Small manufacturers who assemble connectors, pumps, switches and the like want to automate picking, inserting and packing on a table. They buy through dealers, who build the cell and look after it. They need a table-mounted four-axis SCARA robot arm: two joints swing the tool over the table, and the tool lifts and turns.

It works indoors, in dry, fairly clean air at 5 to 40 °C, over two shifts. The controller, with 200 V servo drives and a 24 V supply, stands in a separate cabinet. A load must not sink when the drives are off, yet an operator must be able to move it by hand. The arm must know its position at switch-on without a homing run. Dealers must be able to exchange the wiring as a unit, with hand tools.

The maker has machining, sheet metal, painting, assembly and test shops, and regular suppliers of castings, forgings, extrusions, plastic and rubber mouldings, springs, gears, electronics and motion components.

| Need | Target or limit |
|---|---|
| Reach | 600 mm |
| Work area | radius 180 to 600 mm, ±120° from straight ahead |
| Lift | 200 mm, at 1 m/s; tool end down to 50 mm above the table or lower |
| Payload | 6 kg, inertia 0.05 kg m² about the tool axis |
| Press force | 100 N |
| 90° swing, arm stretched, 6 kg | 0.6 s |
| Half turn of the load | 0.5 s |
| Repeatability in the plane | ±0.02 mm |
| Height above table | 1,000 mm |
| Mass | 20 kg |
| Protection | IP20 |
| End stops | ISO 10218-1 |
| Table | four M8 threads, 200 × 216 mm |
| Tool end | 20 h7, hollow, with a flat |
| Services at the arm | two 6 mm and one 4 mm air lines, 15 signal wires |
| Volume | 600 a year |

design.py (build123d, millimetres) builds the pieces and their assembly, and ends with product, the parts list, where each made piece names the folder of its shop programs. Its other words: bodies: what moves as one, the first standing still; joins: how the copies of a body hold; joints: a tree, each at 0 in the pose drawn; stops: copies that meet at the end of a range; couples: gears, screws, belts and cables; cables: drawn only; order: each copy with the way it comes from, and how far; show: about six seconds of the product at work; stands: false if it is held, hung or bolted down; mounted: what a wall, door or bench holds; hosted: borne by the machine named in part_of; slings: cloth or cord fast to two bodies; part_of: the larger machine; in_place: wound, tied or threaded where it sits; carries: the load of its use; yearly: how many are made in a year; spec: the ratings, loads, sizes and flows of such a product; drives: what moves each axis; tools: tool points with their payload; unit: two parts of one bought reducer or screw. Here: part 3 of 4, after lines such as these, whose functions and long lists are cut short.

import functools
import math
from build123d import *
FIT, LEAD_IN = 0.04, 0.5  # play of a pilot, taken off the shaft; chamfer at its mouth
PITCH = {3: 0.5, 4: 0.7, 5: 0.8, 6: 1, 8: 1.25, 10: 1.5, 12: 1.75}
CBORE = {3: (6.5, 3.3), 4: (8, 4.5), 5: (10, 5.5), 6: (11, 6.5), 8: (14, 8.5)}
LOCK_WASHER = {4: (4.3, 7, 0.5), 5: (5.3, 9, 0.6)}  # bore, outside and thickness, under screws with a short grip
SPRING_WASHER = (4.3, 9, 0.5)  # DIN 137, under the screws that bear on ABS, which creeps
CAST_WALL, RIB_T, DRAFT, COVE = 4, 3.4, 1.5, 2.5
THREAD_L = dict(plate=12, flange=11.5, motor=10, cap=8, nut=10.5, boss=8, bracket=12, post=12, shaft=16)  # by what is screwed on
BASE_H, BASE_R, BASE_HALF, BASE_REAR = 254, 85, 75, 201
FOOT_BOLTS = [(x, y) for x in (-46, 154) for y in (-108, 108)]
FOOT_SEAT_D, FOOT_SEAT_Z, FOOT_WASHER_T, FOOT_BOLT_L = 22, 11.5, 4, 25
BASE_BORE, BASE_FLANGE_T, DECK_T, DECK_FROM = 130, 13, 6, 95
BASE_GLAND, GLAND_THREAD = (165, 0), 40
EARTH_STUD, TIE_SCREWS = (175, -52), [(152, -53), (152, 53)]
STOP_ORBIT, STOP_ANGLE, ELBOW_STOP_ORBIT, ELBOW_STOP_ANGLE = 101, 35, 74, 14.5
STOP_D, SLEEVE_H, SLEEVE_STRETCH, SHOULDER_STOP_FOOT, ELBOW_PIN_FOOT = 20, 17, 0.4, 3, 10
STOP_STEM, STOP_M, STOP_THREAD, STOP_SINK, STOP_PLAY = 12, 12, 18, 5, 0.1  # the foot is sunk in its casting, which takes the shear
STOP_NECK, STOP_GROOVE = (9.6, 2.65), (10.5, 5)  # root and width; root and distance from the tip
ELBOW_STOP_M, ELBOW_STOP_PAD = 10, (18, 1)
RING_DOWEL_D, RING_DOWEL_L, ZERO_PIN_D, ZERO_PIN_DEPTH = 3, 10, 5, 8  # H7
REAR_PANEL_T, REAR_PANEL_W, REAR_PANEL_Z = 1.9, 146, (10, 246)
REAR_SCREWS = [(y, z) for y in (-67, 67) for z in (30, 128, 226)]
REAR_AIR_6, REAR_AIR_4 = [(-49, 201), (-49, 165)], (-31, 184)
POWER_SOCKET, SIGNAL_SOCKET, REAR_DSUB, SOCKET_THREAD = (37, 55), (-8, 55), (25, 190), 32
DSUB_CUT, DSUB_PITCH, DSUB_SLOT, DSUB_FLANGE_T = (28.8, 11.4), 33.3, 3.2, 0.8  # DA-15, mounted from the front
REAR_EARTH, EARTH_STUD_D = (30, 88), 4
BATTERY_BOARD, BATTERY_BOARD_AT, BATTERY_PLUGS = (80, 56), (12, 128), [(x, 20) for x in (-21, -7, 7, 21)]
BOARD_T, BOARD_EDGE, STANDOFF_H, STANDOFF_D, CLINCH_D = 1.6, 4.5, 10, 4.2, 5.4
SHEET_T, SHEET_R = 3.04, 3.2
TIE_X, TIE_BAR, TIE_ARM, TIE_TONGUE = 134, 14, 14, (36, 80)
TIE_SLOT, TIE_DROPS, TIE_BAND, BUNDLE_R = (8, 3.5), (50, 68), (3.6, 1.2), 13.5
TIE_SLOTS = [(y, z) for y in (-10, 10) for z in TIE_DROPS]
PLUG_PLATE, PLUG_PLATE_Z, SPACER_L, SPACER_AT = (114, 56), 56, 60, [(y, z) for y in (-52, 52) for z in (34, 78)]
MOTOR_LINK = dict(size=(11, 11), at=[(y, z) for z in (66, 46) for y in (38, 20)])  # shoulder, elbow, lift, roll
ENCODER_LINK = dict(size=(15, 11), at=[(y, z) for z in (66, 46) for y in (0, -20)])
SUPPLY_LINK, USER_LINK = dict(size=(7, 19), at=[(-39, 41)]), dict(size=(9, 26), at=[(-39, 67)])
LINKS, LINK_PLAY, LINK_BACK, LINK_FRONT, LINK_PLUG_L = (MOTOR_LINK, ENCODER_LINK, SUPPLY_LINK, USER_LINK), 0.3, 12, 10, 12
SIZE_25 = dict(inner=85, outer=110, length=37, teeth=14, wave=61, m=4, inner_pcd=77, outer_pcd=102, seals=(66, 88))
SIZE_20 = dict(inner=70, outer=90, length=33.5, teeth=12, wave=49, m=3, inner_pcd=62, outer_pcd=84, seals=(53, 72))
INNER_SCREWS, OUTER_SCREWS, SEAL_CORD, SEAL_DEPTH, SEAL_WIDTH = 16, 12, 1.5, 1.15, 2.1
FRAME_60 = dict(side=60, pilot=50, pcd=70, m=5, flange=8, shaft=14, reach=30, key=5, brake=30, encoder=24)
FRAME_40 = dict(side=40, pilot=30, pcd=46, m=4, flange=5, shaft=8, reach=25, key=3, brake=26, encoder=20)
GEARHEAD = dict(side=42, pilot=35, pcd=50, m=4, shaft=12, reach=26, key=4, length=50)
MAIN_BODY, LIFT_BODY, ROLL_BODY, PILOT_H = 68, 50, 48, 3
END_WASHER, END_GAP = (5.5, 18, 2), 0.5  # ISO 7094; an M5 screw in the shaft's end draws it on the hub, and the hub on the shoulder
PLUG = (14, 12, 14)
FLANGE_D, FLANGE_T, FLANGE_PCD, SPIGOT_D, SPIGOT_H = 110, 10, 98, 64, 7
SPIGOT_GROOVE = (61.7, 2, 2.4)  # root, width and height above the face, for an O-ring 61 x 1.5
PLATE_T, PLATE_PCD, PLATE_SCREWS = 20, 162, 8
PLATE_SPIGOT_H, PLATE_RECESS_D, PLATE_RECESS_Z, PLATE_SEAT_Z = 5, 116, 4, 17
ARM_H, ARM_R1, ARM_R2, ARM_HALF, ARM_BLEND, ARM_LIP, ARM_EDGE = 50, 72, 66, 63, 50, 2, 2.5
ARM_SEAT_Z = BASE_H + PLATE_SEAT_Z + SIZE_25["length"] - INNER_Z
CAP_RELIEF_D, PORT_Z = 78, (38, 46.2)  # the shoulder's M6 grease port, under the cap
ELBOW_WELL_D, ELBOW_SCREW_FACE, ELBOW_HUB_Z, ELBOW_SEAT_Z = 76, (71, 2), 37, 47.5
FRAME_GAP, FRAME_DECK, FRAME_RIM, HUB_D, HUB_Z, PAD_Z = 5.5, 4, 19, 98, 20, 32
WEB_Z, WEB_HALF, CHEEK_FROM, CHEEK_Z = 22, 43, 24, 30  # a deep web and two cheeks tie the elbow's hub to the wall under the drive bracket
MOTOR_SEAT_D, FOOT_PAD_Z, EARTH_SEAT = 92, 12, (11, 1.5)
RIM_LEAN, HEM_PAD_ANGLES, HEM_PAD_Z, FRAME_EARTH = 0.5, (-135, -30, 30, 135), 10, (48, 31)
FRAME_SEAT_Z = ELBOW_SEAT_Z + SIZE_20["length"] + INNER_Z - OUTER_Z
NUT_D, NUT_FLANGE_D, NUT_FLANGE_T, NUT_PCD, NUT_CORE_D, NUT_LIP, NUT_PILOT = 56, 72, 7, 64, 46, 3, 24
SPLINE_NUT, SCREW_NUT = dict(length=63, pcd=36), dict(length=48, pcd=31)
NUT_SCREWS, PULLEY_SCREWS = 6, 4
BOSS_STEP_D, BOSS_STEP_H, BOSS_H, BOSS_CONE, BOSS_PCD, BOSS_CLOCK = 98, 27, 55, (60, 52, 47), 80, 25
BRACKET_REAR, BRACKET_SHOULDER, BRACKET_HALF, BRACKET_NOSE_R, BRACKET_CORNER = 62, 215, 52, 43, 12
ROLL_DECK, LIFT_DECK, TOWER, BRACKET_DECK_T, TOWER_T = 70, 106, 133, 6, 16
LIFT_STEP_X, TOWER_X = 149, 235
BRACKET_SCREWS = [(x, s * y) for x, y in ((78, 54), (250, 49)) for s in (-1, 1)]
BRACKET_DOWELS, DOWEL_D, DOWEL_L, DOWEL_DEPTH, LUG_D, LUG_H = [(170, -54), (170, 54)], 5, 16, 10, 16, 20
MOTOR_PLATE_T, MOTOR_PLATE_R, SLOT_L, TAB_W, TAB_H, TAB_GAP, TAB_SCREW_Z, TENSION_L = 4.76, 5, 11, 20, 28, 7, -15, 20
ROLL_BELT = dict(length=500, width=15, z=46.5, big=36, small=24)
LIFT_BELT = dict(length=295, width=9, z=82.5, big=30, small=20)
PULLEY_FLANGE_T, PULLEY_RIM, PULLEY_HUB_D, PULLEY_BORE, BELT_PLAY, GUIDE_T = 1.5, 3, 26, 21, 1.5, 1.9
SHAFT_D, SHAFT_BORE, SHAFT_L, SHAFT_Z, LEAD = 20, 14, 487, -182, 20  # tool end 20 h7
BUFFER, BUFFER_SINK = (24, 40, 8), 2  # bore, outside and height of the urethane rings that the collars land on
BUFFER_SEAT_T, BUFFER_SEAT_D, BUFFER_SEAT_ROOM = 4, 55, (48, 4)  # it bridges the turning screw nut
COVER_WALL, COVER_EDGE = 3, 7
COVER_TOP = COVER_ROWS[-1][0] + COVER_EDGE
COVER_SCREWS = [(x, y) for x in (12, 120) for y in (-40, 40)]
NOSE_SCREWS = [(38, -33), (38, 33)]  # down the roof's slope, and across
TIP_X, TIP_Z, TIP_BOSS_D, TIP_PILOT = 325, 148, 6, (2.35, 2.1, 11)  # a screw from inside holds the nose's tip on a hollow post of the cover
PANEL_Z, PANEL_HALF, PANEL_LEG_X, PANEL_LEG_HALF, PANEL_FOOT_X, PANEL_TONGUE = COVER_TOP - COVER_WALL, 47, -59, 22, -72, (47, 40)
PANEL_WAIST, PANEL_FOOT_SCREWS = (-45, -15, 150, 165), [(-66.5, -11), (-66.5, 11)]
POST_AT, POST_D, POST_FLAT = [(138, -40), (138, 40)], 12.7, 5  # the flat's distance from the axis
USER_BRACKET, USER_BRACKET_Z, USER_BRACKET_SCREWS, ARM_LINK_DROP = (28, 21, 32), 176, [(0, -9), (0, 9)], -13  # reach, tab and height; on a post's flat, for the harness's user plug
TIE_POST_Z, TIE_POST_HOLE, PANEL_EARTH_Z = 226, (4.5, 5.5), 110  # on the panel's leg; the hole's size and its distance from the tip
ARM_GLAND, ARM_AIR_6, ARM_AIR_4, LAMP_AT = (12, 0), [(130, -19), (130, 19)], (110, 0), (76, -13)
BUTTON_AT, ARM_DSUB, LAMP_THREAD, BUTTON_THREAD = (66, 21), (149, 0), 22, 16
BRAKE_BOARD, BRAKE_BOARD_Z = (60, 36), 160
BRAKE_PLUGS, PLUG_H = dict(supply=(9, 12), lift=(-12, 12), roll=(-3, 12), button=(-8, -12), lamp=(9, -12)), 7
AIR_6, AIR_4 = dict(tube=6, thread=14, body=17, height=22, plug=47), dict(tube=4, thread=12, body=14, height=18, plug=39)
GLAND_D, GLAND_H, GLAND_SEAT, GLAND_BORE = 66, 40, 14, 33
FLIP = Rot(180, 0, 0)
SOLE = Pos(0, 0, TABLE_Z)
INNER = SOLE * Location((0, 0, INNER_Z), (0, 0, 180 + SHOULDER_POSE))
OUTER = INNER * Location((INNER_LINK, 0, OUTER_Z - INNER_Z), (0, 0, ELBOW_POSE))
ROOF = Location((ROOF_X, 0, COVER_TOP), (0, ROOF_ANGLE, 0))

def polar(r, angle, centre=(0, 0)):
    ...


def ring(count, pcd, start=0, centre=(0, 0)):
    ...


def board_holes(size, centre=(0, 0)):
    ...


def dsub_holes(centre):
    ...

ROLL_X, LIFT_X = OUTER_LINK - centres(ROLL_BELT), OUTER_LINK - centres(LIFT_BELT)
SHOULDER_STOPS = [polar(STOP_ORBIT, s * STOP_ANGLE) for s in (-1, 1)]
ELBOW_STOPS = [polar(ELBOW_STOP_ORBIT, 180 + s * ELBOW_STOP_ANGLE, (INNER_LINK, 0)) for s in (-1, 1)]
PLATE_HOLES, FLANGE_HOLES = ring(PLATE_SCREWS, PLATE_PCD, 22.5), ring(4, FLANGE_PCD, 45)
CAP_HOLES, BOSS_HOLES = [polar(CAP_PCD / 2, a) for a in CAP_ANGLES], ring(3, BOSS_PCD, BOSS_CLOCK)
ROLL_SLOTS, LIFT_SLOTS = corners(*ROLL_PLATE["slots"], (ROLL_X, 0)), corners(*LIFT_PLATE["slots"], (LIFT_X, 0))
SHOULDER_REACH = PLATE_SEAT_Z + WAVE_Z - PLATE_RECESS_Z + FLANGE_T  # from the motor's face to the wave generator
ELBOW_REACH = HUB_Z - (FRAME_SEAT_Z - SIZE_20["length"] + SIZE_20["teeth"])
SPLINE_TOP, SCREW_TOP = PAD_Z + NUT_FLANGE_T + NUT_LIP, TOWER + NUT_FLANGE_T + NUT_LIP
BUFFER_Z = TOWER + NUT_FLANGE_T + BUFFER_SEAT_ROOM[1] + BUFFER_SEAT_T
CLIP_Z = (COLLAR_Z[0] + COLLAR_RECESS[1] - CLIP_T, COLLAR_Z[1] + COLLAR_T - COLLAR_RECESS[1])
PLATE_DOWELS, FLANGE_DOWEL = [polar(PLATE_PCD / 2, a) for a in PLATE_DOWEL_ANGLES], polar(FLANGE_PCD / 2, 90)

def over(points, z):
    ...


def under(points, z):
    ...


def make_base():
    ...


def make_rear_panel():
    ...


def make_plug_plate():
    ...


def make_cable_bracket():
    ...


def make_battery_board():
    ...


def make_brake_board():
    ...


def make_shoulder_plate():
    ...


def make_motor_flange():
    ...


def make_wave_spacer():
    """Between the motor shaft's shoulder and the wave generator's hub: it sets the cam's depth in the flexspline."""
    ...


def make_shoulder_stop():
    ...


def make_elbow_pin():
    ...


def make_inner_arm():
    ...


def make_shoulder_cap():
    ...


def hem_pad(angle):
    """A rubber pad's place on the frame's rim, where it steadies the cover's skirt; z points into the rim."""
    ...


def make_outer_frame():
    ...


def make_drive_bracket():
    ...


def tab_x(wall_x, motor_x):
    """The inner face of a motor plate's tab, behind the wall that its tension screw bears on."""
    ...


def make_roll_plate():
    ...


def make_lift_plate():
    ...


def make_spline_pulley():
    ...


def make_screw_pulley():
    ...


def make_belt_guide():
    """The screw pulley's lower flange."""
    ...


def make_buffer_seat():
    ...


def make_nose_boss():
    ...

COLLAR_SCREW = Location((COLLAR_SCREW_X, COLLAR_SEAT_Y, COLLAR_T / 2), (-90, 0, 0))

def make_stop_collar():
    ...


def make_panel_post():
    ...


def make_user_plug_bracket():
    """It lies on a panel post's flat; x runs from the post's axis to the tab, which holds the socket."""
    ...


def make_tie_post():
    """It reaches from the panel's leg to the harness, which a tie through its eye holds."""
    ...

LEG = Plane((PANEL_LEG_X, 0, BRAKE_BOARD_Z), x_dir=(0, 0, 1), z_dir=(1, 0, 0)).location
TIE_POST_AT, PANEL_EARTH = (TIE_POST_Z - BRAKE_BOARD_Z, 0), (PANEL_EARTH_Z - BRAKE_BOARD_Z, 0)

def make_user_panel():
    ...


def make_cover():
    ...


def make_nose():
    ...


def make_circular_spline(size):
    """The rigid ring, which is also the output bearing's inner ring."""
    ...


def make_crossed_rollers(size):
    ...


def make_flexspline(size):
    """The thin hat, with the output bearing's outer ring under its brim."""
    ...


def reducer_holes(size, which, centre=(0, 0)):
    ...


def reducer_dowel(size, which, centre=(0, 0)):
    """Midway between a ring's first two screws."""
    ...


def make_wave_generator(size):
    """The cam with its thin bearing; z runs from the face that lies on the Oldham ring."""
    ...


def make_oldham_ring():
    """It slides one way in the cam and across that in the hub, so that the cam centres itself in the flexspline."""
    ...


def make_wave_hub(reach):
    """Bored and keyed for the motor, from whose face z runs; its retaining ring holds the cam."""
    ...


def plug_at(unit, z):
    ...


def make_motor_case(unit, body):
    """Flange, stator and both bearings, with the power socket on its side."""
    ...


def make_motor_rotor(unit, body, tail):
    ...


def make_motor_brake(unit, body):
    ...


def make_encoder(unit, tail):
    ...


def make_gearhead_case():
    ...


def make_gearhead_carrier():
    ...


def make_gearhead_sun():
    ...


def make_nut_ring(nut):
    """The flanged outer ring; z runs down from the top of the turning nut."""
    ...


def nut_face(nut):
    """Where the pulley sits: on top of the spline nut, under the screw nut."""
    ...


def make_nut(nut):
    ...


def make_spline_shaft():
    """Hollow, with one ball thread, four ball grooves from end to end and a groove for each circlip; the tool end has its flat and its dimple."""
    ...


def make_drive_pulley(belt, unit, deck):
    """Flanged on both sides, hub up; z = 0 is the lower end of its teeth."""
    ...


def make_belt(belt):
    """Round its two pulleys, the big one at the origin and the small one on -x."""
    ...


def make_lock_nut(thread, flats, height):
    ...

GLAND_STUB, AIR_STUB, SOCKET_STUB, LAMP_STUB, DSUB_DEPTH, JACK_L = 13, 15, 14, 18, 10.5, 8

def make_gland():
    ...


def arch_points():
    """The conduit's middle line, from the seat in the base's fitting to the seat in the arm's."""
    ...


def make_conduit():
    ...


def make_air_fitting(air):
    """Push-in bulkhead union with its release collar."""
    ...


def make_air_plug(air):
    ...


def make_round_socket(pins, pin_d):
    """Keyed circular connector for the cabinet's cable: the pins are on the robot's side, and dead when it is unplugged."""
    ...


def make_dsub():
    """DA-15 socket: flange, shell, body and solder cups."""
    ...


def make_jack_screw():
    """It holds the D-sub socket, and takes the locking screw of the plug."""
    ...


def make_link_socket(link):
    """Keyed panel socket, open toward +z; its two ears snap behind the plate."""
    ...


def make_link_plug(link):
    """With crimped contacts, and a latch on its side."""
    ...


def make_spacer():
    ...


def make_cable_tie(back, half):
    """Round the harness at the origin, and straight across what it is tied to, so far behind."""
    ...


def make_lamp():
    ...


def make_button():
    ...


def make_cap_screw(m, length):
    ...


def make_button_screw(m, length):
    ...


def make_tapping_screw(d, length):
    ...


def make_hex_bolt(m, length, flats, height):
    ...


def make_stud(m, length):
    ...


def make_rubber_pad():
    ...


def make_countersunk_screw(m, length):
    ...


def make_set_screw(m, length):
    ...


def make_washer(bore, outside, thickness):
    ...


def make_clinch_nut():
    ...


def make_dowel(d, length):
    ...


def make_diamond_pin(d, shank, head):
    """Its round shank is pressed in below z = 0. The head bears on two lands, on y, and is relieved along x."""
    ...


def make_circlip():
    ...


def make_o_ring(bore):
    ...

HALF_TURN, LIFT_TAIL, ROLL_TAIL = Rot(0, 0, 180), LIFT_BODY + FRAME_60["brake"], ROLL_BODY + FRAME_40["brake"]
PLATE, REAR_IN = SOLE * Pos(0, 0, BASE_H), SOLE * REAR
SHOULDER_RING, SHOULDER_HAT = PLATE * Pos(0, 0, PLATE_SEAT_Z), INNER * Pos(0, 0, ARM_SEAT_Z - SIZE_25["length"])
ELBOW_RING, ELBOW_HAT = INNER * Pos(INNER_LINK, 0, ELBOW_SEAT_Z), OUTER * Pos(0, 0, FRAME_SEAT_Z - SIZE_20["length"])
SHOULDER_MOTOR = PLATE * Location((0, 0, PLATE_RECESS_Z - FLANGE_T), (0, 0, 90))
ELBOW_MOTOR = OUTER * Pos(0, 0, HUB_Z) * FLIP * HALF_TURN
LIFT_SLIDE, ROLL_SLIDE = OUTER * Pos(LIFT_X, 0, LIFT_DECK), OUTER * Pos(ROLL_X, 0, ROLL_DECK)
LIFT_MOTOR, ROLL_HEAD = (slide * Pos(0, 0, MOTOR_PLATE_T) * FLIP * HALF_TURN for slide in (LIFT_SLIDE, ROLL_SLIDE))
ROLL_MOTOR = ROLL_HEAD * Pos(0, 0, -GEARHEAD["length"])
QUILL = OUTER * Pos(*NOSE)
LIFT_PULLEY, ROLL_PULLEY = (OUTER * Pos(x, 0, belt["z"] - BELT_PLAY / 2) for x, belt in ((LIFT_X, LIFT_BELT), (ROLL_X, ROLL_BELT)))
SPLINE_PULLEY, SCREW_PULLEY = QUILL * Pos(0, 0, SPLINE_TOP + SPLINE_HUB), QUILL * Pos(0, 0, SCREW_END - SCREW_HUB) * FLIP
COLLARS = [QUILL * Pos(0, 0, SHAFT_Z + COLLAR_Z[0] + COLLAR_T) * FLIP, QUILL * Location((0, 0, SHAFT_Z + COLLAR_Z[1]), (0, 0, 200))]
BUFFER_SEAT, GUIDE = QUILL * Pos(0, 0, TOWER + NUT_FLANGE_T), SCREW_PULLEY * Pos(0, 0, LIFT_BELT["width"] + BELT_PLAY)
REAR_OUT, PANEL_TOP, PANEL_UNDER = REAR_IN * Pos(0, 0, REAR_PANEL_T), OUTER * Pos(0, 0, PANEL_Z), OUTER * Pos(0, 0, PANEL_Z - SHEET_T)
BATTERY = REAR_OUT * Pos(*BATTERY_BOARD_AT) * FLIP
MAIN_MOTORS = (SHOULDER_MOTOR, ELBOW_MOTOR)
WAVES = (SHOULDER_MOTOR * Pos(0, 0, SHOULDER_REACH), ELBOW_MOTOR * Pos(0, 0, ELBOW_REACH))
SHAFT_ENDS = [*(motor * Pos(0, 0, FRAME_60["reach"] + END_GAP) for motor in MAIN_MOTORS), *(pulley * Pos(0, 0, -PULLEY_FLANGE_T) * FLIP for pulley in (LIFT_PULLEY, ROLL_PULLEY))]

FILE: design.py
STRIKER, TIP_SCREW = INNER * Pos(STOP_ORBIT, 0) * FLIP, OUTER * Pos(TIP_X, 0, TIP_Z - COVER_WALL) * FLIP
SPACERS_END = REAR_IN * Pos(0, 0, -SPACER_L)
PLUG_FACE = SPACERS_END * Pos(0, 0, -REAR_PANEL_T)
LOCKED, SPRUNG = Pos(0, 0, LOCK_WASHER[4][2]), Pos(0, 0, SPRING_WASHER[2])  # a screw on its washer


def on(frame, places):
    return [frame * place for place in places]


def clocking(point, z, locator=(0, 0)):
    """A diamond pin's place: it is relieved along the line to the pilot or dowel that locates the piece."""
    return Location((*point, z), (0, 0, math.degrees(math.atan2(point[1] - locator[1], point[0] - locator[0]))))


RING_DOWELS = [frame * clocking(reducer_dowel(size, which), z) * (FLIP if which == "outer" else Location()) for frame, size, which, z in (
    (SHOULDER_RING, SIZE_25, "inner", 0), (INNER, SIZE_25, "outer", ARM_SEAT_Z), (ELBOW_RING, SIZE_20, "inner", 0), (OUTER, SIZE_20, "outer", FRAME_SEAT_Z))]


def tensioner(slide, wall_x, motor_x, rise, draft):
    """The screw, with its tip on the cast wall, which leans back by its draft; and its lock nut, on the tab."""
    tip = wall_x - motor_x + rise * math.tan(math.radians(draft)) - 0.05
    return [slide * Location((x, 0, TAB_SCREW_Z), (0, -90, 0)) for x in (tip - TENSION_L, tab_x(wall_x, motor_x) - MOTOR_PLATE_T)]


TENSIONERS = (tensioner(LIFT_SLIDE, LIFT_STEP_X, LIFT_X, LIFT_DECK + TAB_SCREW_Z - ROLL_DECK, 2), tensioner(ROLL_SLIDE, BRACKET_REAR, ROLL_X, ROLL_DECK + TAB_SCREW_Z - PAD_Z, DRAFT))
ELBOW_PIN = OUTER * Pos(ELBOW_STOP_ORBIT, 0) * FLIP
EARTH_STUDS = ((REAR_OUT * Pos(*REAR_EARTH) * FLIP, REAR_PANEL_T), (OUTER * LEG * Pos(*PANEL_EARTH), SHEET_T))
EARTH_FACES, STAR_T = [stud * Pos(0, 0, t) for stud, t in EARTH_STUDS] + [OUTER * Pos(*FRAME_EARTH, WEB_Z - EARTH_SEAT[1])], 0.5
TIE_POST, BUNDLE_X = OUTER * LEG * Pos(*TIE_POST_AT, SHEET_T), TIE_X + BUNDLE_R
USER_BRACKET_AT = OUTER * Plane((POST_AT[1][0], POST_AT[1][1] + POST_FLAT, USER_BRACKET_Z), x_dir=(-1, 0, 0), z_dir=(0, 1, 0)).location
ARM_LINK = USER_BRACKET_AT * Plane((USER_BRACKET[0], 0, ARM_LINK_DROP), x_dir=(0, 0, 1), z_dir=(1, 0, 0)).location


if __name__ == "__main__":
    cap_screw, button_screw, sunk_screw = make_cap_screw, make_button_screw, make_countersunk_screw
    wave_spacer, shoulder_stop, stop_collar, panel_post = make_wave_spacer(), make_shoulder_stop(), make_stop_collar(), make_panel_post()
    main_case, main_rotor, main_encoder = make_motor_case(FRAME_60, MAIN_BODY), make_motor_rotor(FRAME_60, MAIN_BODY, MAIN_BODY), make_encoder(FRAME_60, MAIN_BODY)
    gland, gland_nut, clinch_nut, standoff, dsub = make_gland(), make_lock_nut(GLAND_THREAD, 46, 5), make_clinch_nut(), make_washer(3, STANDOFF_D, STANDOFF_H), make_dsub()
    air_6, plug_6, nut_6 = make_air_fitting(AIR_6), make_air_plug(AIR_6), make_lock_nut(AIR_6["thread"], 17, 4)
    air_4, plug_4, nut_4 = make_air_fitting(AIR_4), make_air_plug(AIR_4), make_lock_nut(AIR_4["thread"], 15, 4)
    socket_nut, motor_seal, dowel = make_lock_nut(SOCKET_THREAD, 36, 4), make_o_ring(FRAME_60["pilot"]), make_dowel(DOWEL_D, DOWEL_L)
    ring_dowel, diamond = make_diamond_pin(RING_DOWEL_D, RING_DOWEL_L / 2, RING_DOWEL_L / 2), make_diamond_pin(DOWEL_D, DOWEL_DEPTH, DOWEL_L - DOWEL_DEPTH)
    sleeve, nut_m3, nut_m4, jack_screw = make_washer(STOP_STEM - SLEEVE_STRETCH, STOP_D, SLEEVE_H), make_lock_nut(3, 5.5, 2.4), make_lock_nut(4, 7, 3.2), make_jack_screw()
    air_6_places, air_4_places = on(REAR_OUT, over(REAR_AIR_6, 0)) + on(PANEL_TOP, over(ARM_AIR_6, 0)), [REAR_OUT * Pos(*REAR_AIR_4), PANEL_TOP * Pos(*ARM_AIR_4)]
    slots = on(OUTER, over(LIFT_SLOTS, LIFT_DECK + MOTOR_PLATE_T) + over(ROLL_SLOTS, ROLL_DECK + MOTOR_PLATE_T))
    lock_washer, spring_washer = make_washer(*LOCK_WASHER[4]), make_washer(*SPRING_WASHER)
    rear_seats, foot_seats, tie_seat = on(REAR_OUT, over(REAR_SCREWS, 0)), on(OUTER, over(PANEL_FOOT_SCREWS, FOOT_PAD_Z + SHEET_T)), TIE_POST * Pos(0, 0, -SHEET_T) * FLIP
    cover_seats, nose_seats = on(OUTER, over(COVER_SCREWS, COVER_TOP)), on(OUTER * ROOF, over(NOSE_SCREWS, 0))
    assembly = Compound(children=[
        SOLE * make_base(),  # Base-1
        *[p * make_washer(8.4, 21, FOOT_WASHER_T) for p in on(SOLE, over(FOOT_BOLTS, FOOT_SEAT_Z))],  # Foot washer
        *[p * cap_screw(8, FOOT_BOLT_L) for p in on(SOLE, over(FOOT_BOLTS, FOOT_SEAT_Z + FOOT_WASHER_T))],  # Foot bolt
        PLATE * Pos(0, 0, -DECK_T) * make_cable_bracket(),  # Cable bracket-1
        *[p * clinch_nut for p in on(PLATE, under(TIE_SCREWS, -DECK_T - SHEET_T))],  # Clinch nut
        *[p * sunk_screw(4, 12) for p in on(PLATE, over(TIE_SCREWS, 0))],  # Cable bracket screw
        *[PLATE * Pos(BUNDLE_X, 0, -DECK_T - z) * make_cable_tie(BUNDLE_R + SHEET_T, TIE_SLOTS[-1][0] - TIE_SLOT[1] / 2) for z in TIE_DROPS],  # Base cable tie
        PLATE * Pos(*EARTH_STUD, -DECK_T) * FLIP * cap_screw(5, 30),  # Earth stud-1
        PLATE * Pos(*EARTH_STUD) * make_washer(5.3, 15, 1.2),  # Earth washer-1
        PLATE * Pos(*EARTH_STUD, 1.2) * make_lock_nut(5, 8, 2.7),  # Earth nut-1
        *[p * gland for p in (PLATE * Pos(*BASE_GLAND), PANEL_TOP * Pos(*ARM_GLAND))],  # Conduit fitting
        *[p * gland_nut for p in on(PLATE, under([BASE_GLAND], -DECK_T)) + on(PANEL_UNDER, under([ARM_GLAND], 0))],  # Conduit lock nut
        PLATE * Pos(*BASE_GLAND, GLAND_SEAT) * make_conduit(),  # Conduit-1
        REAR_IN * make_rear_panel(),  # Rear panel-1
        *[p * lock_washer for p in rear_seats + foot_seats + [tie_seat]],  # Lock washer
        *[p * LOCKED * button_screw(4, 10) for p in rear_seats],  # Rear panel screw
        *[p * make_spacer() for p in on(SPACERS_END, over(SPACER_AT, 0))],  # Spacer
        PLUG_FACE * make_plug_plate(),  # Plug plate-1
        *[p * button_screw(4, 10) for p in on(REAR_OUT, over(SPACER_AT, 0)) + on(PLUG_FACE, under(SPACER_AT, 0))],  # Spacer screw
        *[p * make_link_socket(MOTOR_LINK) for p in on(PLUG_FACE, under(MOTOR_LINK["at"], 0))],  # Motor socket
        *[p * make_link_plug(MOTOR_LINK) for p in on(PLUG_FACE, under(MOTOR_LINK["at"], 0))],  # Motor plug
        *[p * make_link_socket(ENCODER_LINK) for p in on(PLUG_FACE, under(ENCODER_LINK["at"], 0))],  # Encoder socket
        *[p * make_link_plug(ENCODER_LINK) for p in on(PLUG_FACE, under(ENCODER_LINK["at"], 0))],  # Encoder plug
        *[p * make_link_socket(SUPPLY_LINK) for p in on(PLUG_FACE, under(SUPPLY_LINK["at"], 0))],  # Supply socket
        *[p * make_link_plug(SUPPLY_LINK) for p in on(PLUG_FACE, under(SUPPLY_LINK["at"], 0))],  # Supply plug
        *[p * make_link_socket(USER_LINK) for p in on(PLUG_FACE, under(USER_LINK["at"], 0)) + [ARM_LINK]],  # User line socket
        *[p * make_link_plug(USER_LINK) for p in on(PLUG_FACE, under(USER_LINK["at"], 0)) + [ARM_LINK]],  # User line plug
        REAR_OUT * Pos(*POWER_SOCKET) * make_round_socket(ring(10, 18) + ring(4, 7.5), 1.6),  # Power socket-1
        REAR_OUT * Pos(*SIGNAL_SOCKET) * make_round_socket(ring(15, 19) + ring(8, 12) + ring(3, 4.5), 1),  # Signal socket-1
        *[p * socket_nut for p in on(REAR_IN, under([POWER_SOCKET, SIGNAL_SOCKET], 0))],  # Socket nut
        *[p * dsub for p in (REAR_OUT * Pos(*REAR_DSUB), PANEL_TOP * Pos(*ARM_DSUB))],  # User socket
        *[p * jack_screw for p in on(REAR_OUT, over(dsub_holes(REAR_DSUB), DSUB_FLANGE_T)) + on(PANEL_TOP, over(dsub_holes(ARM_DSUB), DSUB_FLANGE_T))],  # Jack screw
        *[p * Rot(0, 0, 90) * nut_m3 for p in on(REAR_IN, under(dsub_holes(REAR_DSUB), 0)) + on(PANEL_UNDER, under(dsub_holes(ARM_DSUB), 0))],  # Jack screw nut
        *[p * make_stud(EARTH_STUD_D, 12) for p, _ in EARTH_STUDS],  # Panel earth stud
        *[p * make_washer(4.3, 8, STAR_T) for p in EARTH_FACES],  # Star washer
        *[p * Pos(0, 0, STAR_T) * nut_m4 for p in EARTH_FACES[:2]],  # Panel earth nut
        EARTH_FACES[2] * Pos(0, 0, STAR_T) * cap_screw(4, 10),  # Frame earth screw-1
        *[p * air_6 for p in air_6_places],  # Air union 6
        *[p * plug_6 for p in air_6_places],  # Air plug 6
        *[p * nut_6 for p in on(REAR_IN, under(REAR_AIR_6, 0)) + on(PANEL_UNDER, under(ARM_AIR_6, 0))],  # Air nut 6
        *[p * air_4 for p in air_4_places],  # Air union 4

        *[p * plug_4 for p in air_4_places],  # Air plug 4
        *[p * nut_4 for p in on(REAR_IN, under([REAR_AIR_4], 0)) + on(PANEL_UNDER, under([ARM_AIR_4], 0))],  # Air nut 4
        *[p * standoff for p in on(BATTERY, over(board_holes(BATTERY_BOARD), 0)) + on(OUTER * LEG, over(board_holes(BRAKE_BOARD), 0))],  # Standoff
        BATTERY * Pos(0, 0, STANDOFF_H) * make_battery_board(),  # Battery board-1
        OUTER * LEG * Pos(0, 0, STANDOFF_H) * make_brake_board(),  # Brake board-1
        *[p * cap_screw(3, 8) for f, size in ((BATTERY, BATTERY_BOARD), (OUTER * LEG, BRAKE_BOARD)) for p in on(f, over(board_holes(size), STANDOFF_H + BOARD_T))],  # Board screw
        *[p * main_case for p in MAIN_MOTORS],  # Main motor
        *[p * main_rotor for p in MAIN_MOTORS],  # Main rotor
        *[p * main_encoder for p in MAIN_MOTORS],  # Main encoder
        SHOULDER_MOTOR * make_motor_flange(),  # Motor flange-1
        PLATE * clocking(FLANGE_DOWEL, PLATE_RECESS_Z) * FLIP * ring_dowel,  # Flange dowel-1
        *[p * cap_screw(5, 16) for f in MAIN_MOTORS for p in on(f, under(ring(4, FRAME_60["pcd"], 45), -FRAME_60["flange"]))],  # Main motor screw
        *[p * cap_screw(4, 20) for p in on(SHOULDER_MOTOR, under(FLANGE_HOLES, 0))],  # Motor flange screw
        SHOULDER_MOTOR * Pos(0, 0, FLANGE_T + SPIGOT_GROOVE[2] + SPIGOT_GROOVE[1] / 2) * make_o_ring(61),  # Spigot seal-1
        *[p * Pos(0, 0, SEAL_DEPTH / 2) * motor_seal for p in MAIN_MOTORS],  # Motor seal
        *[p * wave_spacer for p in MAIN_MOTORS],  # Wave spacer
        SHOULDER_MOTOR * make_wave_hub(SHOULDER_REACH),  # Shoulder wave hub-1
        ELBOW_MOTOR * make_wave_hub(ELBOW_REACH),  # Elbow wave hub-1
        WAVES[0] * make_oldham_ring(),  # Shoulder Oldham ring-1
        WAVES[1] * make_oldham_ring(),  # Elbow Oldham ring-1
        WAVES[0] * make_wave_generator(SIZE_25),  # Shoulder wave generator-1
        WAVES[1] * make_wave_generator(SIZE_20),  # Elbow wave generator-1
        *[p * make_washer(*END_WASHER) for p in SHAFT_ENDS],  # End washer
        *[p * Pos(0, 0, END_WASHER[2]) * make_washer(*LOCK_WASHER[5]) for p in SHAFT_ENDS],  # End lock washer
        *[p * Pos(0, 0, END_WASHER[2] + LOCK_WASHER[5][2]) * cap_screw(5, 16) for p in SHAFT_ENDS],  # End screw
        PLATE * make_shoulder_plate(),  # Shoulder plate-1
        *[p * cap_screw(5, 25) for p in on(PLATE, over(PLATE_HOLES, PLATE_T - CBORE[5][1]))],  # Shoulder plate screw
        PLATE * Pos(*PLATE_DOWELS[0], -DOWEL_DEPTH) * dowel,  # Plate dowel-1
        PLATE * clocking(PLATE_DOWELS[1], 0, PLATE_DOWELS[0]) * diamond,  # Plate diamond pin-1
        *[p * ring_dowel for p in RING_DOWELS],  # Ring dowel
        SHOULDER_RING * make_circular_spline(SIZE_25),  # Shoulder circular spline-1
        SHOULDER_RING * make_crossed_rollers(SIZE_25),  # Shoulder crossed rollers-1
        SHOULDER_HAT * make_flexspline(SIZE_25),  # Shoulder flexspline-1
        SHOULDER_RING * Pos(0, 0, SEAL_DEPTH / 2) * make_o_ring(SIZE_25["seals"][0]),  # Shoulder lower seal-1
        SHOULDER_HAT * Pos(0, 0, SIZE_25["length"] - SEAL_DEPTH / 2) * make_o_ring(SIZE_25["seals"][1]),  # Shoulder upper seal-1
        *[p * cap_screw(4, 16) for p in on(PLATE, under(reducer_holes(SIZE_25, "inner"), PLATE_RECESS_Z + CBORE[4][1]))],  # Shoulder ring screw
        *[p * shoulder_stop for p in on(PLATE, over(SHOULDER_STOPS, 0))],  # Shoulder stop
        *[p * sleeve for p in on(PLATE, over(SHOULDER_STOPS, SHOULDER_STOP_FOOT)) + [ELBOW_PIN * Pos(0, 0, ELBOW_PIN_FOOT), STRIKER * Pos(0, 0, SHOULDER_STOP_FOOT)]],  # Buffer sleeve
        INNER * make_inner_arm(),  # Inner arm-1
        *[p * cap_screw(4, 20) for p in on(INNER, over(reducer_holes(SIZE_25, "outer"), ARM_H - SHEET_T - CBORE[4][1]))],  # Shoulder hat screw
        INNER * Pos(0, 0, PORT_Z[1] - 0.5) * make_set_screw(6, 6),  # Grease plug-1
        INNER * Pos(0, 0, ARM_H - SHEET_T) * make_shoulder_cap(),  # Shoulder cap-1
        *[p * sunk_screw(3, 10) for p in on(INNER, over(CAP_HOLES, ARM_H))],  # Cap screw
        STRIKER * shoulder_stop,  # Shoulder striker-1
        *[p * cap_screw(ELBOW_STOP_M, 20) for p in on(INNER, over(ELBOW_STOPS, ARM_H + ELBOW_STOP_PAD[1]))],  # Elbow stop
        ELBOW_RING * make_circular_spline(SIZE_20),  # Elbow circular spline-1
        ELBOW_RING * make_crossed_rollers(SIZE_20),  # Elbow crossed rollers-1
        ELBOW_HAT * make_flexspline(SIZE_20),  # Elbow flexspline-1
        ELBOW_RING * Pos(0, 0, SEAL_DEPTH / 2) * make_o_ring(SIZE_20["seals"][0]),  # Elbow lower seal-1
        ELBOW_HAT * Pos(0, 0, SIZE_20["length"] - SEAL_DEPTH / 2) * make_o_ring(SIZE_20["seals"][1]),  # Elbow upper seal-1
        *[p * cap_screw(3, 16) for p in on(ELBOW_RING, under(reducer_holes(SIZE_20, "inner"), ELBOW_HUB_Z - ELBOW_SEAT_Z))],  # Elbow ring screw
        OUTER * make_outer_frame(),  # Outer frame-1
        *[p * cap_screw(3, 25) for p in on(OUTER, over(reducer_holes(SIZE_20, "outer"), HUB_Z - CBORE[3][1]))],  # Elbow hat screw
        ELBOW_PIN * make_elbow_pin(),  # Elbow pin-1
        *[OUTER * hem_pad(angle) * make_rubber_pad() for angle in HEM_PAD_ANGLES],  # Hem pad
        QUILL * Pos(0, 0, SPLINE_TOP) * make_nut_ring(SPLINE_NUT),  # Spline nut ring-1
        QUILL * Pos(0, 0, SPLINE_TOP) * make_nut(SPLINE_NUT),  # Spline nut-1
        QUILL * Pos(0, 0, SCREW_TOP) * make_nut_ring(SCREW_NUT),  # Screw nut ring-1
        QUILL * Pos(0, 0, SCREW_TOP) * make_nut(SCREW_NUT),  # Screw nut-1
        *[p * cap_screw(4, 16) for p in on(QUILL, over(ring(NUT_SCREWS, NUT_PCD), PAD_Z + NUT_FLANGE_T))],  # Nut ring screw
        BUFFER_SEAT * make_buffer_seat(),  # Buffer seat-1
        *[p * cap_screw(4, 20) for p in on(BUFFER_SEAT, over(ring(NUT_SCREWS, NUT_PCD), BUFFER_SEAT_T))],  # Buffer seat screw
        *[QUILL * Pos(0, 0, z) * make_washer(*BUFFER) for z in (-BOSS_H, BUFFER_Z)],  # Lift buffer
        SPLINE_PULLEY * make_spline_pulley(),  # Spline pulley-1
        *[p * cap_screw(5, 30) for p in on(SPLINE_PULLEY, over(ring(PULLEY_SCREWS, SPLINE_NUT["pcd"], 45), ROLL_BELT["width"] + BELT_PLAY))],  # Spline pulley screw
        SCREW_PULLEY * make_screw_pulley(),  # Screw pulley-1
        GUIDE * make_belt_guide(),  # Belt guide-1
        *[p * cap_screw(5, 25) for p in on(GUIDE, over(ring(PULLEY_SCREWS, SCREW_NUT["pcd"], 45), GUIDE_T))],  # Screw pulley screw
        QUILL * Pos(0, 0, ROLL_BELT["z"]) * make_belt(ROLL_BELT),  # Roll belt-1
        QUILL * Pos(0, 0, LIFT_BELT["z"]) * make_belt(LIFT_BELT),  # Lift belt-1
        OUTER * make_drive_bracket(),  # Drive bracket-1
        OUTER * Pos(*BRACKET_DOWELS[0], PAD_Z - 9) * dowel,  # Bracket dowel-1
        OUTER * clocking(BRACKET_DOWELS[1], PAD_Z, BRACKET_DOWELS[0]) * diamond,  # Bracket diamond pin-1
        *[p * cap_screw(6, 35) for p in on(OUTER, under(BRACKET_SCREWS, CBORE[6][1]))],  # Bracket screw
        LIFT_SLIDE * make_lift_plate(),  # Lift plate-1
        LIFT_MOTOR * make_motor_case(FRAME_60, LIFT_BODY),  # Lift motor-1
        LIFT_MOTOR * HALF_TURN * make_motor_rotor(FRAME_60, LIFT_BODY, LIFT_TAIL),  # Lift rotor-1
        LIFT_MOTOR * make_motor_brake(FRAME_60, LIFT_BODY),  # Lift brake-1
        LIFT_MOTOR * make_encoder(FRAME_60, LIFT_TAIL),  # Lift encoder-1
        *[p * cap_screw(5, 14) for p in on(LIFT_MOTOR, under(ring(4, FRAME_60["pcd"], 45), -FRAME_60["flange"]))],  # Lift motor screw
        LIFT_PULLEY * make_drive_pulley(LIFT_BELT, FRAME_60, LIFT_DECK),  # Lift pulley-1
        ROLL_SLIDE * make_roll_plate(),  # Roll plate-1
        ROLL_HEAD * make_gearhead_case(),  # Gearhead case-1
        ROLL_HEAD * HALF_TURN * make_gearhead_carrier(),  # Gearhead carrier-1
        ROLL_HEAD * make_gearhead_sun(),  # Gearhead sun-1
        *[p * cap_screw(4, 12) for p in on(ROLL_HEAD, over(ring(4, GEARHEAD["pcd"], 45), MOTOR_PLATE_T))],  # Gearhead screw
        ROLL_MOTOR * make_motor_case(FRAME_40, ROLL_BODY),  # Roll motor-1
        ROLL_MOTOR * make_motor_rotor(FRAME_40, ROLL_BODY, ROLL_TAIL),  # Roll rotor-1
        ROLL_MOTOR * make_motor_brake(FRAME_40, ROLL_BODY),  # Roll brake-1
        ROLL_MOTOR * make_encoder(FRAME_40, ROLL_TAIL),  # Roll encoder-1
        *[p * cap_screw(4, 12) for p in on(ROLL_MOTOR, under(ring(4, FRAME_40["pcd"], 45), -FRAME_40["flange"]))],  # Roll motor screw
        ROLL_PULLEY * make_drive_pulley(ROLL_BELT, GEARHEAD, ROLL_DECK),  # Roll pulley-1
        *[p * make_washer(4.3, 9, 0.8) for p in slots],  # Slide washer
        *[p * Pos(0, 0, 0.8) * cap_screw(4, 12) for p in slots],  # Slide screw
        *[screw * make_hex_bolt(4, TENSION_L, 7, 2.8) for screw, _ in TENSIONERS],  # Tension screw
        *[nut * nut_m4 for _, nut in TENSIONERS],  # Tension nut
        QUILL * Pos(0, 0, SHAFT_Z) * make_spline_shaft(),  # Spline shaft-1
        *[p * stop_collar for p in COLLARS],  # Stop collar
        *[p * COLLAR_SCREW * cap_screw(4, 16) for p in COLLARS],  # Collar screw
        *[QUILL * Pos(0, 0, SHAFT_Z + z) * make_circlip() for z in CLIP_Z],  # Circlip
        QUILL * make_nose_boss(),  # Nose boss-1
        *[p * cap_screw(4, 35) for p in on(QUILL, under(BOSS_HOLES, -BOSS_STEP_H))],  # Nose boss screw
        *[p * panel_post for p in on(OUTER, over(POST_AT, ROLL_DECK))],  # Panel post
        *[p * cap_screw(4, 16) for p in on(OUTER, under(POST_AT, ROLL_DECK - BRACKET_DECK_T))],  # Post screw
        USER_BRACKET_AT * make_user_plug_bracket(),  # User plug bracket-1
        *[p * button_screw(4, 10) for p in on(USER_BRACKET_AT, over(USER_BRACKET_SCREWS, REAR_PANEL_T))],  # User plug screw
        OUTER * make_user_panel(),  # User panel-1
        *[p * clinch_nut for p in on(PANEL_UNDER, under(COVER_SCREWS, 0)) + on(OUTER * ROOF, under(NOSE_SCREWS, -COVER_WALL - SHEET_T))],  # Clinch nut
        *[p * LOCKED * cap_screw(4, 12) for p in foot_seats],  # Panel foot screw
        *[p * sunk_screw(4, 12) for p in on(PANEL_TOP, over(POST_AT, 0))],  # Panel top screw
        TIE_POST * make_tie_post(),  # Tie post-1
        tie_seat * LOCKED * cap_screw(4, 12),  # Tie post screw-1
        OUTER * Pos(*ARM_GLAND, TIE_POST_Z) * make_cable_tie(BUNDLE_R + TIE_POST_HOLE[1] - TIE_BAND[1], POST_D / 2 + 0.5),  # Arm cable tie-1
        PANEL_TOP * Pos(*LAMP_AT) * make_lamp(),  # Lamp-1
        PANEL_UNDER * Pos(*LAMP_AT) * FLIP * make_lock_nut(LAMP_THREAD, 26, 5),  # Lamp nut-1
        PANEL_TOP * Pos(*BUTTON_AT) * make_button(),  # Brake button-1
        PANEL_UNDER * Pos(*BUTTON_AT) * FLIP * make_lock_nut(BUTTON_THREAD, 19, 3),  # Button nut-1
        OUTER * make_cover(),  # Cover-1
        *[p * spring_washer for p in cover_seats],  # Cover spring washer
        *[p * SPRUNG * button_screw(4, 10) for p in cover_seats],  # Cover screw
        OUTER * make_nose(),  # Nose-1
        *[p * spring_washer for p in nose_seats],  # Nose spring washer
        *[p * SPRUNG * button_screw(4, 10) for p in nose_seats],  # Nose screw
        TIP_SCREW * make_tapping_screw(2.9, 9.5),  # Nose tip screw-1
    ])


# ---------------------------------------------------------------- the product

def copies(name, first, last=None):
    """The first so many copies of a piece, or those from first to last."""
    return [f"{name}-{k}" for k in (range(first, last + 1) if last else range(1, first + 1))]


def xyz(place):
    return [round(v, 3) for v in place.position]


def heading(frame, way):
    return [round(v, 5) for v in (frame * Pos(*way)).position - frame.position]


def put(names, way=None, travel=40):
    return {"put": [names] if isinstance(names, str) else names, **({"from": way, "travel": travel} if way else {})}


def threads(places, d, depth, pitch=None, male=False):
    return [{"male": male, "d": d, "pitch": pitch or PITCH[d], "from": xyz(p), "to": xyz(p * Pos(0, 0, -depth))} for p in places]


def stub(d, pitch, length):
    return threads([Location()], d, length, pitch, male=True)


def bought(name, finish, grams, material="steel", **more):
    return {"bought": name, "finish": finish, "material": material, "grams": grams, **more}


def lock_nut(d, pitch, height, finish, grams, material="brass"):
    return bought(f"lock nut M{d}x{pitch}", finish, grams, material, threads=threads([Pos(0, 0, height)], d, height, pitch))


def diamond_pin(d, length, grams):
    return bought(f"diamond locating pin {d} x {length}, hardened and ground, shank m6, head {d - FIT:g}", "steel", grams)


def link(name, poles, rating, grams):
    pair = f"keyed and latching wire-to-wire connector, {poles} poles, {rating}, with panel ears"
    return {f"{name} {half}": bought(pair, "#e8e4d4 plastic", grams, "PA6") for half in ("socket", "plug")}


def reducer(joint, size, name, grams):
    return {f"{joint} circular spline": bought(name, "steel", grams[0], threads=threads(under(reducer_holes(size, "inner"), 0), size["m"], 10)),
            f"{joint} crossed rollers": bought(name, "steel", grams[1]),
            f"{joint} flexspline": bought(name, "blackened steel", grams[2], threads=threads(over(reducer_holes(size, "outer"), size["length"]), size["m"], 11)),
            **{f"{joint} {part}": bought(name, "steel", g) for part, g in zip(("wave generator", "Oldham ring", "wave hub"), grams[3:])},
            **{f"{joint} {which} seal": {"bought": f"ORING {bore}x{SEAL_CORD}", "material": "rubber NBR"} for which, bore in zip(("lower", "upper"), size["seals"])}}


def nut_threads(nut):
    return threads(on(nut_face(nut), over(ring(PULLEY_SCREWS, nut["pcd"], 45), 0)), 5, 12)


def end_thread(unit):
    return threads([Pos(0, 0, unit["reach"])], 5, THREAD_L["shaft"])


def made(name, material, finish, **more):
    return {name: {"folder": name.lower().replace(" ", "_"), "material": material, "finish": finish, **more}}


def hinge(name, fixed, moving, place, **more):
    return {"name": name, "type": "hinge", "on": fixed, "moves": moving, "at": xyz(place), "axis": UP, **more}


UP, DOWN, BACK, FRONT = [0, 0, 1], [0, 0, -1], [1, 0, 0], [-1, 0, 0]
WHITE, CAST, BAR, SHEET = "#e4e8e8 paint", "aluminium A356", "aluminium 6061-T6", "aluminium 5052-H32"
SHOULDER_RATIO, ELBOW_RATIO, GEARHEAD_RATIO = 80, 50, 10
STOP = dict(material="alloy steel 42CrMo4", finish="zinc steel", threads=threads([Pos(0, 0, -STOP_SINK - STOP_NECK[1])], STOP_M, STOP_THREAD - STOP_NECK[1], male=True))  # from tempered bar
MAIN_MOTOR = "AC servo motor 400 W 200 V, 1.27 N m, 6000 rpm at most, 60 mm flange, with shaft seal and absolute encoder"
LIFT_MOTOR_NAME = "AC servo motor 200 W 200 V, 0.64 N m, 6000 rpm at most, 60 mm flange, with 24 V 7 W brake and absolute encoder"
ROLL_MOTOR_NAME = "AC servo motor 100 W 200 V, 0.32 N m, 6000 rpm at most, 40 mm flange, with 24 V 6 W brake and absolute encoder"
GEARHEAD_NAME = f"planetary gearbox 42 mm, {GEARHEAD_RATIO}:1"
QUILL_NAME = f"ball screw spline {SHAFT_D} x {LEAD}, hollow, with two rotary nuts on angular contact bearings, the spline nut's balls caged"
STANDARD = {
    "ISO4762 M3x8": ["Board screw"], "ISO4762 M3x16": ["Elbow ring screw"], "ISO4762 M3x25": ["Elbow hat screw"], "ISO4762 M4x10": ["Frame earth screw"],
    "ISO4762 M4x12": ["Gearhead screw", "Roll motor screw", "Slide screw", "Panel foot screw", "Tie post screw"],
    "ISO4762 M4x16": ["Shoulder ring screw", "Nut ring screw", "Collar screw", "Post screw"],
    "ISO4762 M4x20": ["Motor flange screw", "Shoulder hat screw", "Buffer seat screw"], "ISO4762 M4x35": ["Nose boss screw"],
    "ISO4762 M5x14": ["Lift motor screw"], "ISO4762 M5x16": ["Main motor screw", "End screw"], "ISO4762 M5x25": ["Shoulder plate screw", "Screw pulley screw"],
    "ISO4762 M5x30": ["Earth stud", "Spline pulley screw"], "ISO4762 M6x35": ["Bracket screw"],
    "ISO4762 M8x25": ["Foot bolt"], "ISO4762 M10x20": ["Elbow stop"], "ISO4017 M4x20": ["Tension screw"], "TAPPING 2.9x9.5": ["Nose tip screw"],
    "ISO7380 M4x10": ["Rear panel screw", "Spacer screw", "Cover screw", "Nose screw", "User plug screw"], "ISO10642 M3x10": ["Cap screw"], "ISO10642 M4x12": ["Cable bracket screw", "Panel top screw"],
    "ISO4026 M6x6": ["Grease plug"], "ISO7089 M4": ["Slide washer"], "DIN137 M4": ["Cover spring washer"], "ISO4032 M3": ["Jack screw nut"], "ISO4032 M4": ["Tension nut", "Panel earth nut"], "ISO4035 M5": ["Earth nut"],
    "ISO2338 5x16": ["Bracket dowel", "Plate dowel"],
    "CLINCH M4": ["Clinch nut"], "STANDOFF M3x10": ["Standoff"], "STUD M4x12": ["Panel earth stud"], "FOOT 10x3": ["Hem pad"], "ORING 61x1.5": ["Spigot seal"], "ORING 50x1.5": ["Motor seal"]}
BRIGHT_SCREWS = ("Elbow stop", "Earth stud", "Frame earth screw", "Cover screw", "Rear panel screw", "Spacer screw", "Cable bracket screw", "Collar screw")

PLATE_PINS, BRACKET_PINS = ([f"{name} dowel-1", f"{name} diamond pin-1"] for name in ("Plate", "Bracket"))
REAR_KIT = ["Power socket-1", "Signal socket-1", *copies("Air union 6", 2), "Air union 4-1"]
PANEL_KIT = ["Conduit fitting-2", *copies("Air union 6", 3, 4), "Air union 4-2", "Lamp-1", "Brake button-1"]
PANEL_NUTS = ["Conduit lock nut-2", *copies("Air nut 6", 3, 4), "Air nut 4-2", "Lamp nut-1", "Button nut-1"]
LINK_SOCKETS, LINK_PLUGS = ([*copies(f"Motor {half}", 4), *copies(f"Encoder {half}", 4), f"Supply {half}-1", f"User line {half}-1"] for half in ("socket", "plug"))


def wave_parts(joint):
    return [f"{joint} {part}-1" for part in ("wave hub", "Oldham ring", "wave generator")]


def shaft_end(k):
    return [f"End washer-{k}", f"End lock washer-{k}", f"End screw-{k}"]


def wave_steps(joint, k, out):
    """Spacer, wave generator and end screw of a large joint; out is the way its motor's shaft points."""
    return [put(f"Wave spacer-{k}", out, 60), put(wave_parts(joint), out), *(put(part, out) for part in shaft_end(k))]


def main_drive_steps(joint, k, out, *fitted):
    """The motor of a large joint, with what is fitted to it on the bench."""
    return {"group": f"{joint} drive", "steps": [put([f"Main motor-{k}", f"Main rotor-{k}", f"Main encoder-{k}"]), put(f"Motor seal-{k}", out), *fitted]}


def collar_steps(k, out):
    return [put(f"Stop collar-{k}", out, 70), put(f"Circlip-{k}", out, 60), put(f"Collar screw-{k}", heading(COLLARS[k - 1], (0, 1, 0)))]


def tensioner_steps(k):
    return [{"group": f"tensioner {k}", "steps": [put(f"Tension screw-{k}"), put(f"Tension nut-{k}", heading(OUTER, BACK), 20)]}, put(f"@tensioner {k}", heading(OUTER, FRONT))]


def route(body, frame, *stations):
    """A cable's way on one body: places, each with the way that it runs there."""
    return [[body, xyz(frame * Pos(*at)), heading(frame, Vector(*way).normalized())] for at, way in stations]


def trunk(lane):
    """One lane of the harness, from the mouth of the base's fitting through the conduit to the mouth under the user panel."""
    points, way = arch_points()
    across, (side, out) = Vector(0, 0, 1).cross(way), lane

    def station(body, at, along):
        along = along.normalized()
        return [body, [round(v, 2) for v in at + across * side + across.cross(along) * out], [round(v, 3) for v in along]]

    up, crown = Vector(0, 0, 1), 7
    return [station("base", (PLATE * Pos(*BASE_GLAND, -GLAND_STUB)).position, up), station("base", points[1], up - way * 0.12),
            *(station("outer arm", points[k], (points[k + 1] - points[k]).normalized() + (points[k] - points[k - 1]).normalized()) for k in range(crown, len(points) - 2)),
            station("outer arm", points[-2], -up), station("outer arm", (PANEL_TOP * Pos(*ARM_GLAND, -GLAND_STUB)).position, -up)]


def in_base(*stations):
    return route("base", SOLE, *stations)


def in_arm(*stations):
    return route("outer arm", OUTER, *stations)


def pin(socket, dy=0, dz=0, depth=SOCKET_STUB):
    return (BASE_REAR + REAR_PANEL_T - depth, socket[0] + dy, socket[1] + dz), FRONT


def lug(dy, dz):
    """On the rear panel's earth stud, where the earth branches."""
    return (BASE_REAR - 4, REAR_EARTH[0] + dy * 0.8, REAR_EARTH[1] + dz * 0.8), FRONT


def link_back(at, dz=0):
    """Where a socket of the plug plate is wired."""
    return (PLUG_X + LINK_BACK, at[0], at[1] + dz), FRONT


def link_plug(at):
    return (PLUG_X - LINK_FRONT - LINK_PLUG_L, *at), FRONT


def tail(d, finish, socket, at):
    """Loose cores from a round socket, on the side that faces it, to a socket of the plug plate."""
    return cable(d, finish, in_base(pin(socket, *(0.3 * (a - b) for a, b in zip(at, socket))), link_back(at, -2)))


def riser(lane, dip):
    """Under the tie tongue, so low, and up along it."""
    x, y, _ = trunk(lane)[0][1]
    x += BUNDLE_X - BASE_GLAND[0]
    return [((x, y, z), UP) for z in (dip, 203)]


def plug(motor, unit, z, dx=0, face=(1, 0, 0)):
    """A motor's socket, entered through one of its faces."""
    at = motor * plug_at(unit, z) * Pos(dx, 0, 0)
    return [xyz(at * Pos(*(f * size / 2 for f, size in zip(face, PLUG)))), heading(at, [-f for f in face])]


def board_plug(name, way):
    return xyz(LEG * Pos(*BRAKE_PLUGS[name], STANDOFF_H + BOARD_T + PLUG_H)), way


def cable(d, finish, *ways):
    return {"d": d, "finish": finish + " rubber", "through": [station for way in ways for station in way]}


def harness(d, finish, lane, at, bow, dip, *ways):
    """From its plug, round a service loop that bows forward to that place, and through the conduit."""
    return cable(d, finish, in_base(link_plug(at), (bow, UP), *riser(lane, dip)), trunk(lane), *ways)


def air_tube(air, start, loop, lane, dip, *stations):
    """From its union, round a service loop that hangs before the tie tongue, and through the conduit."""
    return cable(air["tube"], "blue", in_base(pin(start, depth=AIR_STUB), *loop, *riser(lane, dip)), trunk(lane), in_arm(*stations))


LANES, CORE, EARTH_LANE, PLUG_X = ring(9, 19), ring(3, 7.4), polar(BUNDLE_R - 1.5, 80), BASE_REAR - SPACER_L - REAR_PANEL_T
AIR_END, LAMP_END, ROLL_PLUGS = PANEL_Z - AIR_STUB, PANEL_Z - LAMP_STUB, (10 - ROLL_BODY, -ROLL_TAIL - FRAME_40["encoder"] / 2)
MAIN_PLUGS, OUTSIDE, MOTOR_AT, ENCODER_AT = (10 - MAIN_BODY, -MAIN_BODY - FRAME_60["encoder"] / 2), (0, -1, 0), MOTOR_LINK["at"], ENCODER_LINK["at"]

# Rails; their sources and the two-channel stop circuit, which cuts all four drives and lets both brakes close, are in the cabinet.
# So are the contacts that close without power and put the lift and roll motors' windings on their damping resistors.
# Each runs from its socket on the rear panel by a short tail to the plug plate, and on from a plug:
#   200 V three-phase from drives 1 to 4, by the power socket (13 A a pin): shoulder and elbow 2.8 A, 9 A peak, 4 x 0.75 mm2;
#     lift 1.6 A, 5 A peak, and roll 1.1 A, 3.5 A peak, 4 x 0.5 mm2. Each drive guards its motor against overload.
#   Earth, 1.5 mm2, from the power socket to studs on rear panel, base and user panel, and to a screw of its own on the outer frame.
#     No cable runs in the inner arm. Each earth lead ends in a ring terminal under its nut or screw, on a face left bare
#   5 V, 0.15 A and one RS-485 pair from each drive to its encoder, by the signal socket.
#   3.6 V, 0.2 mA from the battery board to the four encoders' backup pins, by two poles of their own in each encoder socket.
#   24 V, 0.6 A, by the signal socket to the brake board: the cabinet's brake relay, which drives 3 and 4 both have to close, or the release button
#     opens the lift brake (0.3 A) and the roll brake (0.25 A); the drives-on output lights the lamp (20 mA).
#   User lines: 15 cores, 30 V, 1 A, from socket to socket; two 6 mm and one 4 mm air tubes, 0.59 MPa.
CABLES = [
    *(tail(3.5, "orange", POWER_SOCKET, at) for at in MOTOR_AT), *(tail(2.5, "black", SIGNAL_SOCKET, at) for at in ENCODER_AT), tail(2.5, "grey", SIGNAL_SOCKET, SUPPLY_LINK["at"][0]),
    cable(4, "grey", in_base(pin(REAR_DSUB, depth=DSUB_DEPTH), ((171, 20, 169), (-0.3, -0.5, -1)), ((172, -38, 100), (0.3, -0.2, -1)), link_back(USER_LINK["at"][0]))),  # tail of the user lines
    *(cable(2, "red", [["base", xyz(BATTERY * Pos(*at, STANDOFF_H + BOARD_T + PLUG_H)), FRONT]], in_base(((x, at[0] / 2 + to[0] / 2 + 6, 88), DOWN), link_back(to, 3)))
      for at, to, x in zip(BATTERY_PLUGS, [ENCODER_AT[k] for k in (3, 1, 0, 2)], (167, 163, 163, 167))),  # encoder backup

    cable(6, "orange", in_base(link_plug(MOTOR_AT[0]), ((30, 55, 85), (-0.9, 0, 0.6)), ((19, 58, 150), (0.6, 0.1, 0.9)), ((74, 41, 185), (0.3, -1.1, 0.2))),
          [["base", *plug(SHOULDER_MOTOR, FRAME_60, MAIN_PLUGS[0], face=OUTSIDE)]]),  # shoulder motor
    cable(4.5, "black", in_base(link_plug(ENCODER_AT[0]), ((6, 4, 79), (-0.9, 0, 0.7)), ((4, 8, 115), (0.4, 0.1, 0.4)), ((64, 6, 137), (0.4, 0, 1.2))),
          [["base", *plug(SHOULDER_MOTOR, FRAME_60, MAIN_PLUGS[1], 6, OUTSIDE)]]),  # shoulder encoder
    harness(6, "orange", LANES[5], MOTOR_AT[1], (83, 34, 99), 163, in_arm(((-14, -26, 182), (-0.6, -0.5, -1.3)), ((-42, -42, 116), DOWN)),
            [["outer arm", *plug(ELBOW_MOTOR, FRAME_60, MAIN_PLUGS[0])]]),  # elbow motor
    harness(4.5, "black", LANES[4], ENCODER_AT[1], (96, -17, 87), 166, [["outer arm", *plug(ELBOW_MOTOR, FRAME_60, MAIN_PLUGS[1], 6, (0, 0, -1))]]),  # elbow encoder
    harness(5, "orange", LANES[6], MOTOR_AT[2], (67, 30, 90), 164, in_arm(((62, -48, 147), (1, -0.4, -0.3)), ((138, -53, 150), BACK)),
            [["outer arm", *plug(LIFT_MOTOR, FRAME_60, 10 - LIFT_BODY)]]),  # lift motor
    harness(4.5, "black", LANES[7], ENCODER_AT[2], (61, -13, 83), 164, in_arm(((70, -42, 196), (1.2, -0.2, -0.1)), ((138, -51, 203), BACK)),
            [["outer arm", *plug(LIFT_MOTOR, FRAME_60, -LIFT_TAIL - FRAME_60["encoder"] / 2, 6)]]),  # lift encoder
    harness(5, "orange", CORE[1], MOTOR_AT[3], (62, 3, 92), 175, [["outer arm", *plug(ROLL_MOTOR, FRAME_40, ROLL_PLUGS[0])]]),  # roll motor
    harness(4.5, "black", CORE[2], ENCODER_AT[3], (59, -6, 102), 169, in_arm(((45, -14, 192), (1, -0.3, 0))), [["outer arm", *plug(ROLL_MOTOR, FRAME_40, ROLL_PLUGS[1], 4)]]),  # roll encoder
    harness(4, "grey", LANES[3], SUPPLY_LINK["at"][0], (62, -29, 89), 162, in_arm(board_plug("supply", FRONT))),  # 24 V, brake relay, lamp output, 0 V
    cable(3, "green", in_base(pin(POWER_SOCKET, 3, 9), ((178, 38, 74), (-0.1, -0.4, 1.7)), (lug(5, 0)[0], BACK))),  # earth of the rear panel
    cable(3, "green", in_base(lug(0, 5), ((110, 58, 110), (-1, 0, 0.8)), ((100, 40, 215), (0, -1, 0.3)), ((120, -55, 215), (1, -0.3, 0)), ((*EARTH_STUD, BASE_H - DECK_T - 5), UP))),  # earth of the base
    cable(3, "green", in_base(lug(-5, 0), ((115, 56, 86), FRONT), ((101, 39, 119), (1.2, -0.7, 0.8)), *riser(EARTH_LANE, 175)), trunk(EARTH_LANE),
          in_arm(((42, 36, 130), DOWN), ((*FRAME_EARTH, WEB_Z + STAR_T + 3), DOWN))),  # earth of the outer frame
    cable(3, "green", in_arm(((*FRAME_EARTH, WEB_Z + STAR_T + 3), (-0.6, 0.6, 1.5)), ((0, 58, 75), (-1, 0, 0.7)), ((-38, 32, 104), (-0.3, -1, 0.3)),
                             ((PANEL_LEG_X + SHEET_T + 6, 2, PANEL_EARTH_Z), (-1, -1, 0)))),  # earth of the user panel
